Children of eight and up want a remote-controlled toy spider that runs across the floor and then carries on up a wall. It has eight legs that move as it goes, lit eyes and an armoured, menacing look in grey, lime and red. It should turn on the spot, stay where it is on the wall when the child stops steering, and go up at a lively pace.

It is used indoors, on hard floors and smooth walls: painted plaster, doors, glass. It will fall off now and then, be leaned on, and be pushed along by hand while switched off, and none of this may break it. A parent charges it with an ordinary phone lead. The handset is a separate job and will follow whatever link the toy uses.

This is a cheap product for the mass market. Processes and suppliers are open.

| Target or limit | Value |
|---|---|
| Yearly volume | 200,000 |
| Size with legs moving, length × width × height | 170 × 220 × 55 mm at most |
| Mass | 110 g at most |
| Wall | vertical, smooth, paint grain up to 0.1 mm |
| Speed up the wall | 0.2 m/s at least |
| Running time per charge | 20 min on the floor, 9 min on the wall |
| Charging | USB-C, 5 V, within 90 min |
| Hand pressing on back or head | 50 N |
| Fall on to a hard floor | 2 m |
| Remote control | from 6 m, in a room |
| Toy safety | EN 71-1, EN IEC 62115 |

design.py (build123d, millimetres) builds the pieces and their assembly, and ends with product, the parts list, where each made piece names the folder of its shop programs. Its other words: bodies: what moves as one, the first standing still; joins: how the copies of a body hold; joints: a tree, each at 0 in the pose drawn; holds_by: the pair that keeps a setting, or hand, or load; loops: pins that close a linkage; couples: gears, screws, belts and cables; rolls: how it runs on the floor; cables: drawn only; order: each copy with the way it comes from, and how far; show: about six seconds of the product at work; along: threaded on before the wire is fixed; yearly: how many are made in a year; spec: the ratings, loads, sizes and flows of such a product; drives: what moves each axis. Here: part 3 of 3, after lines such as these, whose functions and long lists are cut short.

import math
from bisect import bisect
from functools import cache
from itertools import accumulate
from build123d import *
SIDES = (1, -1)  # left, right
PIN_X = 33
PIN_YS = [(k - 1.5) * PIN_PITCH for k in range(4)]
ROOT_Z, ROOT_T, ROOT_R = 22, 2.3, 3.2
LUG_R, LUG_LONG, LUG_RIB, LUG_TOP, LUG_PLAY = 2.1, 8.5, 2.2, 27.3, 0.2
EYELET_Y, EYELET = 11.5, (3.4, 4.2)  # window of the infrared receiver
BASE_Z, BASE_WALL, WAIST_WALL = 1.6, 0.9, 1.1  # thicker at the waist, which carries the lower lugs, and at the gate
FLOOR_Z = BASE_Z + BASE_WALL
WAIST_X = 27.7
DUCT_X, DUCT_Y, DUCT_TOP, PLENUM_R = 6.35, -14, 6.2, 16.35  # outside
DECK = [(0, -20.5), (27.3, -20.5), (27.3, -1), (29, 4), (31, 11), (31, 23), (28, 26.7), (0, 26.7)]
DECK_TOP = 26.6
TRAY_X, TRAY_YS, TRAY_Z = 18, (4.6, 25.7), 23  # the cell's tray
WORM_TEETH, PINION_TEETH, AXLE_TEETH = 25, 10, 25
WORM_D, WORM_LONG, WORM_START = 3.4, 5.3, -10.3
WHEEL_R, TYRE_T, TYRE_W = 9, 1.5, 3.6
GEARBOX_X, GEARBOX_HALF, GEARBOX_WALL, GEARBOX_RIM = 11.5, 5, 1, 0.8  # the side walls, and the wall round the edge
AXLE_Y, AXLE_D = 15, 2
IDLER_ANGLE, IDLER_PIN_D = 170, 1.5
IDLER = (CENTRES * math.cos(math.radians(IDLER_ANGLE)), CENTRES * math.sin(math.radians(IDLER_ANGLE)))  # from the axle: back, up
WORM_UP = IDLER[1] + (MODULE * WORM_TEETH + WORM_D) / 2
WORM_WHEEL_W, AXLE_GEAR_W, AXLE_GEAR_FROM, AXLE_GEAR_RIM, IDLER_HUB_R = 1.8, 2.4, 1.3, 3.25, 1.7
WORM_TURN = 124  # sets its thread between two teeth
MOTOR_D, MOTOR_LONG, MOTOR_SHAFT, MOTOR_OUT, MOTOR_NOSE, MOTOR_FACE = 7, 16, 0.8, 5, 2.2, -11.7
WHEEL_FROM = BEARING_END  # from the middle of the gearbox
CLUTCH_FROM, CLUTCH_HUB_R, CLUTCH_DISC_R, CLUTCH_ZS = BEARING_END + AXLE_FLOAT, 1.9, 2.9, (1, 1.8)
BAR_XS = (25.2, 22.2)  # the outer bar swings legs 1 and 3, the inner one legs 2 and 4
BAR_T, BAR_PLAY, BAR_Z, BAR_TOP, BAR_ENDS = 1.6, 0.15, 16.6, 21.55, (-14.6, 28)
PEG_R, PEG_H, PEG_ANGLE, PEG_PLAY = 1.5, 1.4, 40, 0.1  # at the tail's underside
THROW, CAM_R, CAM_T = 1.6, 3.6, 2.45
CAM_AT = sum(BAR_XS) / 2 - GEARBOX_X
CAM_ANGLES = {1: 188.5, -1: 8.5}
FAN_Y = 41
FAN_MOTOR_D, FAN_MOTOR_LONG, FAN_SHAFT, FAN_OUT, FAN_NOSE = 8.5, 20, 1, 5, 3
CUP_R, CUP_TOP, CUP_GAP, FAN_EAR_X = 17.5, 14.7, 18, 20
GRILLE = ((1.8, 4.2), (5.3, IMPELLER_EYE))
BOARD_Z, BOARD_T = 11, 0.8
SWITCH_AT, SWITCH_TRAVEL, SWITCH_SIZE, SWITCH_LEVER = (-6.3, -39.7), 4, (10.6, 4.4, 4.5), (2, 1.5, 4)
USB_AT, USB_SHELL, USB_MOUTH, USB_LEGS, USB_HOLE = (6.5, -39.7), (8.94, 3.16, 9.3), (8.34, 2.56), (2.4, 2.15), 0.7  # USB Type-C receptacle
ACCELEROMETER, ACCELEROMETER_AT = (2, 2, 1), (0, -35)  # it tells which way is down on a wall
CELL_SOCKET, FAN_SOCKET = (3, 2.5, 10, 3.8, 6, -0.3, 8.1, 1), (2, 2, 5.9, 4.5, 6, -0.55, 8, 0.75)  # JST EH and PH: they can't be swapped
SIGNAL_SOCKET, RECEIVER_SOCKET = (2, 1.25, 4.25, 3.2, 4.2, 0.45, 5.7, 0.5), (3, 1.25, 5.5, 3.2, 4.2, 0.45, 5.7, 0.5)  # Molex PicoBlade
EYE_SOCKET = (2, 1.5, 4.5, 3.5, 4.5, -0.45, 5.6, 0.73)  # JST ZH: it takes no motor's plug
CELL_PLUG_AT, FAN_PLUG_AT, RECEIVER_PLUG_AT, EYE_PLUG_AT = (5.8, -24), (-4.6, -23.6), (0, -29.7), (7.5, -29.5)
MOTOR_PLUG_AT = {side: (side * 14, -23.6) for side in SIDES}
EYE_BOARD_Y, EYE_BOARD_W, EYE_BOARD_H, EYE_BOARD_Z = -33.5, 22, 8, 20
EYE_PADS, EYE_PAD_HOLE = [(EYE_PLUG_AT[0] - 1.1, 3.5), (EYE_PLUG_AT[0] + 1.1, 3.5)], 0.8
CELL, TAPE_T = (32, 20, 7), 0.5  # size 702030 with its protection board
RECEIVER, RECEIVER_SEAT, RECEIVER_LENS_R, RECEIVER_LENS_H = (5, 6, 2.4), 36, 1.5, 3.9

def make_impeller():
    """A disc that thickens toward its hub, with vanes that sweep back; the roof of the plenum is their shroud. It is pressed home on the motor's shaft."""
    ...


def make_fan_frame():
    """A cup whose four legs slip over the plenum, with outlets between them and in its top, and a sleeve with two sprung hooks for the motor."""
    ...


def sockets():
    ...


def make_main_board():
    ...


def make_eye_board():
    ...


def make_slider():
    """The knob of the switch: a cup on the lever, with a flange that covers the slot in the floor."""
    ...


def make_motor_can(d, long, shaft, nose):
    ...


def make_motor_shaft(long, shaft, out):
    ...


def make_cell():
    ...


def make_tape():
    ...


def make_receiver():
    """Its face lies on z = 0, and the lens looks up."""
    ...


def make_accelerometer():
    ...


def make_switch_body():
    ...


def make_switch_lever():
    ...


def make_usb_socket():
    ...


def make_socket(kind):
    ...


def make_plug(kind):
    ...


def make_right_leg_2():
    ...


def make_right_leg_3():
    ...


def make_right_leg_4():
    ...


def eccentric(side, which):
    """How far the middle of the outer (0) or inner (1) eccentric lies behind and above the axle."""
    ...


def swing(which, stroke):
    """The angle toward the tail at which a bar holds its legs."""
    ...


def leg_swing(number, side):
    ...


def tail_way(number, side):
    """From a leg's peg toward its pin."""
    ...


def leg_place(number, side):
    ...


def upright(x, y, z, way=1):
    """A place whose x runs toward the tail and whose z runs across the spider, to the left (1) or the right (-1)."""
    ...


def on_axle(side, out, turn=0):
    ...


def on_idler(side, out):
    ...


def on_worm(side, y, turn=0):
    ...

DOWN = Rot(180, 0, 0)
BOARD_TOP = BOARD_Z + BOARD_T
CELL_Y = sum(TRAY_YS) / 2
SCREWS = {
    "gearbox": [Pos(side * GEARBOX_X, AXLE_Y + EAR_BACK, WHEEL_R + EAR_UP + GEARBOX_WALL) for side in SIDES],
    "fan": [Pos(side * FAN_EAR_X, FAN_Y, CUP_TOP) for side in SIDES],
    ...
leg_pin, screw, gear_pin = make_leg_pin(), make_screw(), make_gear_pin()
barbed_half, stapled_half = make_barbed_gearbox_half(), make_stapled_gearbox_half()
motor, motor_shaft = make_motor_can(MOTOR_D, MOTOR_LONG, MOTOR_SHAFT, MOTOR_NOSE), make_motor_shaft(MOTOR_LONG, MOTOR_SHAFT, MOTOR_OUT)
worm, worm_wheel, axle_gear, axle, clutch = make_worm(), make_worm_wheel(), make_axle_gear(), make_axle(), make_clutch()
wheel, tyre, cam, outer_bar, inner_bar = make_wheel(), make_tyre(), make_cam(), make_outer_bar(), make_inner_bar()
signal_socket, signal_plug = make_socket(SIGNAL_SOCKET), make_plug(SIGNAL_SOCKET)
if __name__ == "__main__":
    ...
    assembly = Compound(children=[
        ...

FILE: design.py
        leg_place(1, -1) * make_right_leg_2(),  # Right leg 2-1
        leg_place(2, -1) * make_right_leg_3(),  # Right leg 3-1
        leg_place(3, -1) * make_right_leg_4(),  # Right leg 4-1
        *[Pos(side * PIN_X, y, LUG_TOP) * leg_pin for side in SIDES for y in PIN_YS],  # Leg pin
        *[upright(side * BAR_XS[0], eccentric(side, 0)[0], 0) * outer_bar for side in SIDES],  # Outer bar
        *[upright(side * BAR_XS[1], eccentric(side, 1)[0], 0) * inner_bar for side in SIDES],  # Inner bar
        *[upright(side * GEARBOX_X, AXLE_Y, WHEEL_R) * barbed_half for side in SIDES],  # Barbed gearbox half
        *[upright(side * GEARBOX_X, AXLE_Y, WHEEL_R) * stapled_half for side in SIDES],  # Stapled gearbox half
        *[on_worm(side, MOTOR_FACE) * motor for side in SIDES],  # Drive motor
        *[on_worm(side, MOTOR_FACE) * motor_shaft for side in SIDES],  # Drive motor shaft
        *[on_worm(side, WORM_START, WORM_TURN) * worm for side in SIDES],  # Worm
        *[on_idler(side, -GEARBOX_HALF) * gear_pin for side in SIDES],  # Gear pin
        *[on_idler(side, 0) * worm_wheel for side in SIDES],  # Worm wheel
        *[on_axle(side, 0) * axle for side in SIDES],  # Axle
        *[on_axle(side, AXLE_GEAR_FROM, side * (IDLER_ANGLE - 180)) * axle_gear for side in SIDES],  # Axle gear
        *[on_axle(side, CLUTCH_FROM) * clutch for side in SIDES],  # Clutch
        *[on_axle(side, WHEEL_FROM) * wheel for side in SIDES],  # Wheel
        *[on_axle(side, WHEEL_FROM) * tyre for side in SIDES],  # Tyre
        *[on_axle(side, CAM_AT, CAM_ANGLES[side]) * cam for side in SIDES],  # Cam
        Pos(0, FAN_Y) * make_fan_frame(),  # Fan frame-1
        Pos(0, FAN_Y) * make_impeller(),  # Impeller-1
        Pos(0, FAN_Y, CUP_TOP) * DOWN * make_motor_can(FAN_MOTOR_D, FAN_MOTOR_LONG, FAN_SHAFT, FAN_NOSE),  # Fan motor-1
        Pos(0, FAN_Y, CUP_TOP) * DOWN * make_motor_shaft(FAN_MOTOR_LONG, FAN_SHAFT, FAN_OUT),  # Fan motor shaft-1
        Pos(0, 0, BOARD_Z) * make_main_board(),  # Main board-1
        Pos(*ACCELEROMETER_AT, BOARD_TOP) * make_accelerometer(),  # Accelerometer-1
        Pos(*SWITCH_AT, BOARD_Z) * DOWN * make_switch_body(),  # Switch-1
        Pos(*SWITCH_AT, BOARD_Z) * DOWN * make_switch_lever(),  # Switch lever-1
        Pos(SWITCH_AT[0] - SWITCH_TRAVEL / 2, SWITCH_AT[1]) * make_slider(),  # Slider-1
        Pos(*USB_AT, BOARD_Z) * DOWN * make_usb_socket(),  # USB socket-1
        Pos(*CELL_PLUG_AT, BOARD_TOP) * make_socket(CELL_SOCKET),  # Cell socket-1
        Pos(*CELL_PLUG_AT, BOARD_TOP) * make_plug(CELL_SOCKET),  # Cell plug-1
        Pos(*FAN_PLUG_AT, BOARD_TOP) * make_socket(FAN_SOCKET),  # Fan socket-1
        Pos(*FAN_PLUG_AT, BOARD_TOP) * make_plug(FAN_SOCKET),  # Fan plug-1
        *[Pos(*at, BOARD_TOP) * signal_socket for kind, at in sockets() if kind == SIGNAL_SOCKET],  # Small socket
        *[Pos(*at, BOARD_TOP) * signal_plug for kind, at in sockets() if kind == SIGNAL_SOCKET],  # Small plug
        Pos(*EYE_PLUG_AT, BOARD_TOP) * make_socket(EYE_SOCKET),  # Eye socket-1
        Pos(*EYE_PLUG_AT, BOARD_TOP) * make_plug(EYE_SOCKET),  # Eye plug-1
        Pos(*RECEIVER_PLUG_AT, BOARD_TOP) * make_socket(RECEIVER_SOCKET),  # Receiver socket-1
        Pos(*RECEIVER_PLUG_AT, BOARD_TOP) * make_plug(RECEIVER_SOCKET),  # Receiver plug-1
        Plane.XZ.offset(-EYE_BOARD_Y).location * Pos(0, EYE_BOARD_Z) * make_eye_board(),  # Eye board-1
        Pos(0, EYELET_Y, RECEIVER_SEAT) * make_receiver(),  # Receiver-1
        Pos(0, CELL_Y, TRAY_Z) * make_tape(),  # Cell tape-1
        Pos(0, CELL_Y, TRAY_Z + TAPE_T) * make_cell(),  # Cell-1
        *[place * screw for places in SCREWS.values() for place in places],  # Screw
    ])


# ---- The product

GREY, LIME, RED, WHITE, BLACK = "#55575b plastic", "#a6cc1c plastic", "#e5312b plastic", "white plastic", "black plastic"
X, Y, Z, UNDERNEATH = (1, 0, 0), (0, 1, 0), (0, 0, 1), (0, 0, -1)
NAMES = {1: ("left", 1), -1: ("right", 2)}  # of each side, and the number of its copies
BARS = ("outer", "inner")
LEGS = [(f"{name} leg {number + 1}", number, side) for side, (name, _) in NAMES.items() for number in range(4)]
WIRE = "cold-heading steel C10C"
DRIVE_MOTOR = "coreless motor 7 x 16, knurled shaft 0.8, 3.7 V, 30000 rpm"
FAN_MOTOR = "coreless motor 8.5 x 20, knurled shaft 1, 3.7 V, 50000 rpm"
SWITCH = "slide switch SP3T, 3 positions, 10.6 x 4.4, 2 mm travel, lever 4"


def made(name, material, finish, **words):
    return {name: {"folder": name.lower().replace(" ", "_"), "material": material, "finish": finish, **words}}


def bought(name, what, material, finish, grams):
    return {name: {"bought": what, "material": material, "finish": finish, "grams": grams}}


def leg_copy(name):
    return f"{name.capitalize()}-1"


def screws(group):
    first = sum(len(SCREWS[name]) for name in list(SCREWS)[:list(SCREWS).index(group)])
    return [f"Screw-{first + k + 1}" for k in range(len(SCREWS[group]))]


def put(copies, way=Z, travel=45):
    return {"put": [copies] if isinstance(copies, str) else copies, "from": way, "travel": travel}


def wires(d, colours, route):
    """Leads that lie side by side, the first colour on the left of their way, along a route of (x, y, z, direction, distance between them)."""
    leads, right = [[] for _ in colours], X
    for x, y, z, way, pitch in route:
        right = right if way[2] else (way[1], -way[0], 0)
        for k, lead in enumerate(leads):
            step = (k - (len(colours) - 1) / 2) * pitch
            lead.append(["body", [x + step * right[0], y + step * right[1], z], way])
    return [{"d": d, "finish": f"{colour} plastic", "through": lead} for colour, lead in zip(colours, leads)]


def into(kind, at, rise):
    """The end of a route: forward over a plug, and down into it."""
    pitch, off, mated = kind[1], kind[5], kind[6]
    x, y, z = at[0], at[1] + off, BOARD_TOP + mated
    return [(x, y + rise, z + rise, FORWARD, pitch), (x, y, z, UNDERNEATH, pitch)]


def by_slot(x, pitch):
    """Along a slot of the deck, under the rims of abdomen and head, and over the deck's front edge."""
    return [(x, y, z, FORWARD, pitch) for y, z in ((-5, DECK_TOP - 0.6), (-11, DECK_TOP - 1), (DECK[0][1] + 1.2, DECK_TOP + 1.2))]


def down_to(kind, at):
    return into(kind, at, 0)[1]


FORWARD, RIGHT = (0, -1, 0), (-1, 0, 0)
PAIR = ("red", "black")
OVER_CELL = TRAY_Z + TAPE_T + CELL[2] + 1.2
MOTOR_Z = WHEEL_R + WORM_UP
CELL_LEAD_X, FAN_LEAD_X, RECEIVER_LEAD_X = 6.9, -8, -5.8
# The leads of the eye board and the receiver lie in a loop, so that their shells can be lifted off before they are unplugged.
cables = [
    *wires(1.1, ("white", "black", "red"), [(CELL[0] / 2, CELL_Y, 28.5, X, 1.2), (21, CELL_Y - 4.5, 28.5, FORWARD, 1.2), (12, 2.6, 29, RIGHT, 1.2), *by_slot(CELL_LEAD_X, 1.2), down_to(CELL_SOCKET, CELL_PLUG_AT)]),
    *wires(0.8, PAIR, [(0, FAN_Y, CUP_TOP + FAN_MOTOR_LONG - 0.4, Z, -2), (0, FAN_Y - 3, 37.2, FORWARD, 1.5), (FAN_LEAD_X, 24, OVER_CELL, FORWARD, 0.9), (FAN_LEAD_X, 6, OVER_CELL, FORWARD, 0.9), *by_slot(FAN_LEAD_X, 0.9), down_to(FAN_SOCKET, FAN_PLUG_AT)]),
    *(lead for side in SIDES for lead in wires(0.8, PAIR, [(side * GEARBOX_X, AXLE_Y + MOTOR_FACE - MOTOR_LONG + 0.4, MOTOR_Z, FORWARD, 1.25), (side * GEARBOX_X, -14.5, MOTOR_Z, FORWARD, 1.25), *into(SIGNAL_SOCKET, MOTOR_PLUG_AT[side], 3)])),
    *wires(0.6, PAIR[::-1], [(EYE_PLUG_AT[0], EYE_BOARD_Y, EYE_BOARD_Z + EYE_PADS[0][1], Y, EYE_PADS[0][0] - EYE_PADS[1][0]), (3, -28, 29, RIGHT, 0.7), (-8, -28, 29, RIGHT, 0.7), (-11, -25, 29.5, Y, 0.7), (-8, -22, 30, X, 0.7), (5, -22, 30, X, 0.7), (9, -26.5, 27, FORWARD, 0.7), down_to(EYE_SOCKET, EYE_PLUG_AT)]),
    *wires(0.6, ("red", "black", "yellow"), [(0, EYELET_Y + RECEIVER[1] / 2, RECEIVER_SEAT - RECEIVER[2] / 2, Y, 1.25), (6, 22, 34, X, 0.7), (11, 27, 34, Y, 0.7), (5, 32, 34, RIGHT, 0.7), (RECEIVER_LEAD_X, 22, OVER_CELL, FORWARD, 0.7), (RECEIVER_LEAD_X, 6, OVER_CELL, FORWARD, 0.7), *by_slot(RECEIVER_LEAD_X, 0.7), *into(RECEIVER_SOCKET, RECEIVER_PLUG_AT, 3)]),
]

bodies, joints, loops, couples, drives, drive_joins, drive_groups = {"body": ["Base-1"]}, [], [], [], [], [], []
for side, (name, n) in NAMES.items():
    x, out = side * GEARBOX_X, (side, 0, 0)
    bodies[f"{name} wheel"] = [f"{piece}-{n}" for piece in ("Axle", "Axle gear", "Clutch", "Wheel", "Tyre", "Cam")]
    bodies[f"{name} worm wheel"] = [f"Worm wheel-{n}"]
    bodies[f"{name} motor"] = [f"Drive motor shaft-{n}", f"Worm-{n}"]
    for part, at, axis in (("wheel", (x, AXLE_Y, WHEEL_R), X), ("worm wheel", (x, AXLE_Y + IDLER[0], WHEEL_R + IDLER[1]), X), ("motor", (x, AXLE_Y + MOTOR_FACE, WHEEL_R + WORM_UP), Y)):
        joints.append({"name": f"{name} {part}", "type": "hinge", "on": "body", "moves": f"{name} {part}", "at": at, "axis": axis})
    couples.append({"follows": f"{name} worm wheel", "drive": f"{name} wheel", "ratio": -AXLE_TEETH / PINION_TEETH, "between": [f"Worm wheel-{n}", f"Axle gear-{n}"]})
    couples.append({"follows": f"{name} motor", "drive": f"{name} worm wheel", "ratio": WORM_TEETH, "between": [f"Worm-{n}", f"Worm wheel-{n}"]})
    drives.append({"joint": f"{name} wheel", "by": [f"Drive motor-{n}", f"Drive motor shaft-{n}"], "rated": 0.0065, "peak": 0.012, "speed": 260 * 6})
    for which, bar in enumerate(BARS):
        (back, up), body = eccentric(side, which), f"{name} {bar} bar"
        bodies[body] = [f"{bar.capitalize()} bar-{n}"]
        joints.append({"name": body, "type": "slide", "on": "body", "moves": body, "at": (side * BAR_XS[which], 0, BAR_Z), "axis": Y, "range": [-THROW - back, THROW - back]})
        loops.append({"between": [body, f"{name} wheel"], "type": "slot", "at": (side * BAR_XS[which], AXLE_Y + back, WHEEL_R + up), "axis": X, "along": Z})
    inboard, outboard = (f"{half} gearbox half-{n}" for half in ("Stapled", "Barbed")[::side])
    drive_joins += [[f"{a}-{n}", f"{b}-{n}", "press"] for a, b in (("Worm", "Drive motor shaft"), ("Axle gear", "Axle"), ("Clutch", "Axle"), ("Cam", "Axle"), ("Tyre", "Wheel"))]  # the tyre is stretched on
    drive_joins += [[f"Gear pin-{n}", inboard, "press"], [f"Gear pin-{n}", outboard, "press"], [outboard, inboard, "snap"], [f"Drive motor-{n}", inboard, "glue"]]
    drive_groups += [
        {"group": f"{name} motor", "steps": [{"put": [f"Drive motor-{n}", f"Drive motor shaft-{n}"]}, put(f"Worm-{n}", Y, 10)]},
        {"group": f"{name} axle", "steps": [{"put": [f"Axle-{n}"]}, put(f"Axle gear-{n}", (-side, 0, 0), 15)]},
        {"group": f"{name} wheel", "steps": [{"put": [f"Wheel-{n}"]}, put(f"Tyre-{n}", out, 10)]},
        {"group": f"{name} drive", "steps": [{"put": [inboard]}, *(put(copy, out, 25) for copy in (f"Gear pin-{n}", f"Worm wheel-{n}", f"@{name} motor", f"@{name} axle", outboard, f"Clutch-{n}", f"@{name} wheel", f"Cam-{n}"))]},
    ]
for name, number, side in LEGS:
    which, now = number % 2, leg_swing(number, side)
    bodies[name] = [leg_copy(name)]
    joints.append({"name": name, "type": "hinge", "on": "body", "moves": name, "at": (side * PIN_X, PIN_YS[number], ROOT_Z), "axis": (0, 0, side), "range": [swing(which, THROW) - now, swing(which, -THROW) - now]})
    peg = (side * BAR_XS[which], PIN_YS[number] + eccentric(side, which)[0], ROOT_Z + PEG_H / 2)
    loops.append({"between": [name, f"{NAMES[side][0]} {BARS[which]} bar"], "type": "slot", "at": peg, "axis": Z, "along": tail_way(number, side)})

SOCKETS = ["Cell socket-1", "Fan socket-1", "Small socket-1", "Small socket-2", "Eye socket-1", "Receiver socket-1"]
PLUGS = [socket.replace("socket", "plug") for socket in SOCKETS]
LEG_PINS = [f"Leg pin-{k + 1}" for k in range(len(LEGS))]

product = {
    "name": "Remote-controlled wall-climbing spider",
    "yearly": 200000,
    "pieces": {
        **made("Base", "ABS", LIME), **made("Skirt", "fabric", "black fabric"), **made("Skirt tape", "foam", "black foam"), **made("Deck", "ABS", LIME),
        **made("Head", "ABS", GREY), **made("Fangs", "ABS", GREY),
        **made("Eyes", "PC", "#8f1408 plastic"),  # the red is translucent
        **made("Abdomen", "ABS", GREY), **made("Back panel", "ABS", RED), **made("Liner", "ABS", LIME),
        **{piece: entry for name, _, _ in LEGS for piece, entry in made(name.capitalize(), "PP", GREY).items()},
        **made("Leg pin", WIRE, "nickel"), **made("Gear pin", WIRE, "nickel"), **made("Axle", WIRE, "nickel"),
        **made("Outer bar", "acetal (POM)", BLACK), **made("Inner bar", "acetal (POM)", BLACK), **made("Cam", "PA6", WHITE),
        **made("Barbed gearbox half", "PA6", BLACK), **made("Stapled gearbox half", "PA6", BLACK),
        **made("Worm", "acetal (POM)", WHITE), **made("Worm wheel", "PA6", WHITE), **made("Axle gear", "acetal (POM)", WHITE), **made("Clutch", "acetal (POM)", WHITE, flexible=True),
        **made("Wheel", "ABS", BLACK), **made("Tyre", "silicone", "black rubber"),
        **made("Fan frame", "ABS", BLACK), **made("Impeller", "PA6", BLACK), **made("Slider", "ABS", BLACK),
        **made("Main board", "FR4", "green"), **made("Eye board", "FR4", "green"),
        **bought("Drive motor", DRIVE_MOTOR, "steel", "nickel", 2.6), **bought("Drive motor shaft", DRIVE_MOTOR, "steel", "steel", 0.1),
        **bought("Fan motor", FAN_MOTOR, "steel", "nickel", 5.47), **bought("Fan motor shaft", FAN_MOTOR, "steel", "steel", 0.18),
        **bought("Switch", SWITCH, "steel", "nickel", 0.46), **bought("Switch lever", SWITCH, "PA6", BLACK, 0.04),
        **bought("USB socket", "USB Type-C receptacle, upright, 5 V charging", "stainless steel", "nickel", 0.6),
        **bought("Cell socket", "JST EH header B3B-EH-A, 3 pins, 3 A", "PA6", WHITE, 0.27), **bought("Cell plug", "JST EH plug EHR-3, 3 A", "PA6", WHITE, 0.16),
        **bought("Fan socket", "JST PH header B2B-PH-K, 2 pins, 2 A", "PA6", WHITE, 0.15), **bought("Fan plug", "JST PH plug PHR-2, 2 A", "PA6", WHITE, 0.1),
        **bought("Small socket", "Molex PicoBlade header 53047-0210, 2 pins, 1 A", "PA6", WHITE, 0.06), **bought("Small plug", "Molex PicoBlade plug 51021-0200, 1 A", "PA6", WHITE, 0.04),
        **bought("Eye socket", "JST ZH header B2B-ZR, 2 pins, 1 A", "PA6", WHITE, 0.07), **bought("Eye plug", "JST ZH plug ZHR-2, 1 A", "PA6", WHITE, 0.04),
        **bought("Receiver socket", "Molex PicoBlade header 53047-0310, 3 pins, 1 A", "PA6", WHITE, 0.08), **bought("Receiver plug", "Molex PicoBlade plug 51021-0300, 1 A", "PA6", WHITE, 0.05),
        **bought("Receiver", "infrared receiver module 38 kHz, 2.7 to 5.5 V, 0.4 mA", "epoxy", BLACK, 0.2),
        **bought("Accelerometer", "accelerometer LIS2DH12, 3 axes, 2 x 2 x 1", "epoxy", BLACK, 0.01),
        **bought("Cell", "lithium polymer cell 702030, 3.7 V 350 mAh 15C, charge 2C, with a 5 A protection board and its thermistor", "lithium polymer", "aluminium", 8.9),
        **bought("Cell tape", "double-sided foam tape 20 x 15 x 0.5", "foam", "white foam", 0.03),
        "Screw": {"bought": "TAPPING 1.7x6"},
    },
    "bodies": {**bodies, "fan": ["Fan motor shaft-1", "Impeller-1"], "switch": ["Switch lever-1", "Slider-1"]},
    "joins": [
        *drive_joins,
        *([pin, "Base-1", "press"] for pin in LEG_PINS),
        ["Fan motor-1", "Fan frame-1", "snap"], ["Impeller-1", "Fan motor shaft-1", "press"],
        ["Skirt tape-1", "Base-1", "glue"], ["Skirt-1", "Skirt tape-1", "glue"], ["Fangs-1", "Base-1", "glue"], ["Eyes-1", "Head-1", "glue"], ["Eye board-1", "Head-1", "glue"],
        ["Back panel-1", "Abdomen-1", "glue"], ["Liner-1", "Abdomen-1", "glue"], ["Receiver-1", "Back panel-1", "glue"],
        ["Cell tape-1", "Deck-1", "glue"], ["Cell-1", "Cell tape-1", "glue"],
        *([part, "Main board-1", "solder"] for part in ("Accelerometer-1", "Switch-1", "USB socket-1", *SOCKETS)),
        *([plug, socket, "press"] for plug, socket in zip(PLUGS, SOCKETS)),  # plugged in, and pulled out by hand
    ],
    "joints": [
        *joints,
        {"name": "fan", "type": "hinge", "on": "body", "moves": "fan", "at": (0, FAN_Y, CUP_TOP), "axis": UNDERNEATH},
        {"name": "switch", "type": "slide", "on": "body", "moves": "switch", "at": (*SWITCH_AT, FLOOR_Z), "axis": X, "range": [0, SWITCH_TRAVEL], "holds_by": ["Switch lever-1", "Switch-1"]},  # off, floor, wall
    ],
    "loops": loops,
    "couples": couples,
    "drives": [*drives, {"joint": "fan", "by": ["Fan motor-1", "Fan motor shaft-1"], "rated": 0.001, "peak": 0.00126, "speed": 31000 * 6}],
    "rolls": {"along": FORWARD, "wheels": [[f"{name} wheel", f"Tyre-{n}"] for name, n in NAMES.values()]},  # it also steers by its two wheels, and runs on walls
    # Rails: the cell gives 3.7 V, 2 A on the wall and 2.9 A at most, by two leads to the EH plug, and through a MOSFET that the slide switch turns on.
    # USB gives 5 V, 0.5 A to a TP4056, which fills the cell in about an hour, lights a red LED meanwhile, and reads the cell's thermistor by the third lead.
    # The ATtiny806 sees the 5 V, and keeps all three motors off while it is there.
    # Wheel motors, 0.22 A each on the wall: one bridge each of a DRV8847, which a shunt holds to 0.45 A, by a pair of leads to a PicoBlade plug.
    # Fan motor, 1.6 A at 3.4 V, to which the ATtiny806 pulses a fuller cell down: an SiS454 with a flywheel diode, by a pair of leads to the PH plug.
    # Jammed, it would draw 5.1 A at 3.4 V: the ATtiny806 reads
    # a shunt through an INA180 (0.4 V an ampere), holds it to 2 A, and turns it off if it stays there for a second.
    # Eye board, 12 mA: a BSS138, by a pair of leads to the ZH plug. Infrared receiver, 0.4 mA: an input of the ATtiny806, by three leads to a PicoBlade plug.
    # Accelerometer: 3.3 V from an MCP1700, and two pins of the ATtiny806, which steers the toy down the wall by it before the cell is flat.
    # The slide switch is the stop: at "off" it cuts all three motors.
    "cables": cables,
    "order": [
        *drive_groups,
        {"group": "fan", "steps": [{"put": ["Fan frame-1"]}, put(["Fan motor-1", "Fan motor shaft-1"]), put("Impeller-1", UNDERNEATH, 15)]},
        {"group": "board", "steps": [{"put": ["Main board-1"]}, put("Accelerometer-1", Z, 10), put(["Switch-1", "Switch lever-1"], UNDERNEATH, 10), put("USB socket-1", UNDERNEATH, 10), put(SOCKETS, Z, 10)]},
        {"group": "head", "steps": [{"put": ["Head-1"]}, {"put": ["Eyes-1"], "path": [(0, 3.5, 0), (0, 0, -30)]}, put("Eye board-1", UNDERNEATH, 30)]},
        {"group": "abdomen", "steps": [{"put": ["Abdomen-1"]}, put("Liner-1", UNDERNEATH), put("Back panel-1", UNDERNEATH), put("Receiver-1", UNDERNEATH)]},
        {"put": ["Base-1"]},
        put("@fan"), put(screws("fan")),
        put(["@left drive"]), put(["@right drive"]), put(screws("gearbox")),
        put("Fangs-1"), put("Slider-1"), put("@board"), put(screws("board")),
        put([f"{bar.capitalize()} bar-{n}" for bar in BARS for _, n in NAMES.values()]),
        put("Deck-1"), put(screws("deck")),
        *(step for (name, number, side), pin in zip(LEGS, LEG_PINS) for step in (put(leg_copy(name), tail_way(number, side), 20), put(pin))),  # each leg slides in between its lugs, and is pinned
        put("Cell tape-1"), put("Cell-1"), put(PLUGS),
        {"put": ["@head"], "path": [(0, 0, 11), (0, -15, 15), (0, 0, 25)]}, put("@abdomen"), put(screws("shell"), UNDERNEATH),
        put("Skirt tape-1", UNDERNEATH, 10), put("Skirt-1", UNDERNEATH, 10),
    ],
    "show": [
        {"move": {"switch": SWITCH_TRAVEL}, "seconds": 0.5},
        {"light": True, "move": {"fan": 1440}, "seconds": 1, "steady": True},
        {"move": {"roll": 230, "fan": 7200}, "seconds": 3, "steady": True},
        {"move": {"roll": 115, "fan": 10080}, "seconds": 1.5, "steady": True},
    ],
    "spec": {
        "grams": 80,
        "volts": 3.7,
        "run_hours": 0.33,  # at least, on the floor; 9 minutes on the wall
        "loads": [{"on": "Abdomen-1", "newtons": 50}, {"on": "Head-1", "newtons": 50}],  # a child's hand on its back
        "flows": [{"of": "air", "in": (sum(GRILLE[1]) / 2, FAN_Y, DUCT_TOP - BASE_WALL / 2), "out": (WAIST_X, 0, ROOT_Z + ROOT_T / 2)}],  # in at the grille, out between the legs
    },
}
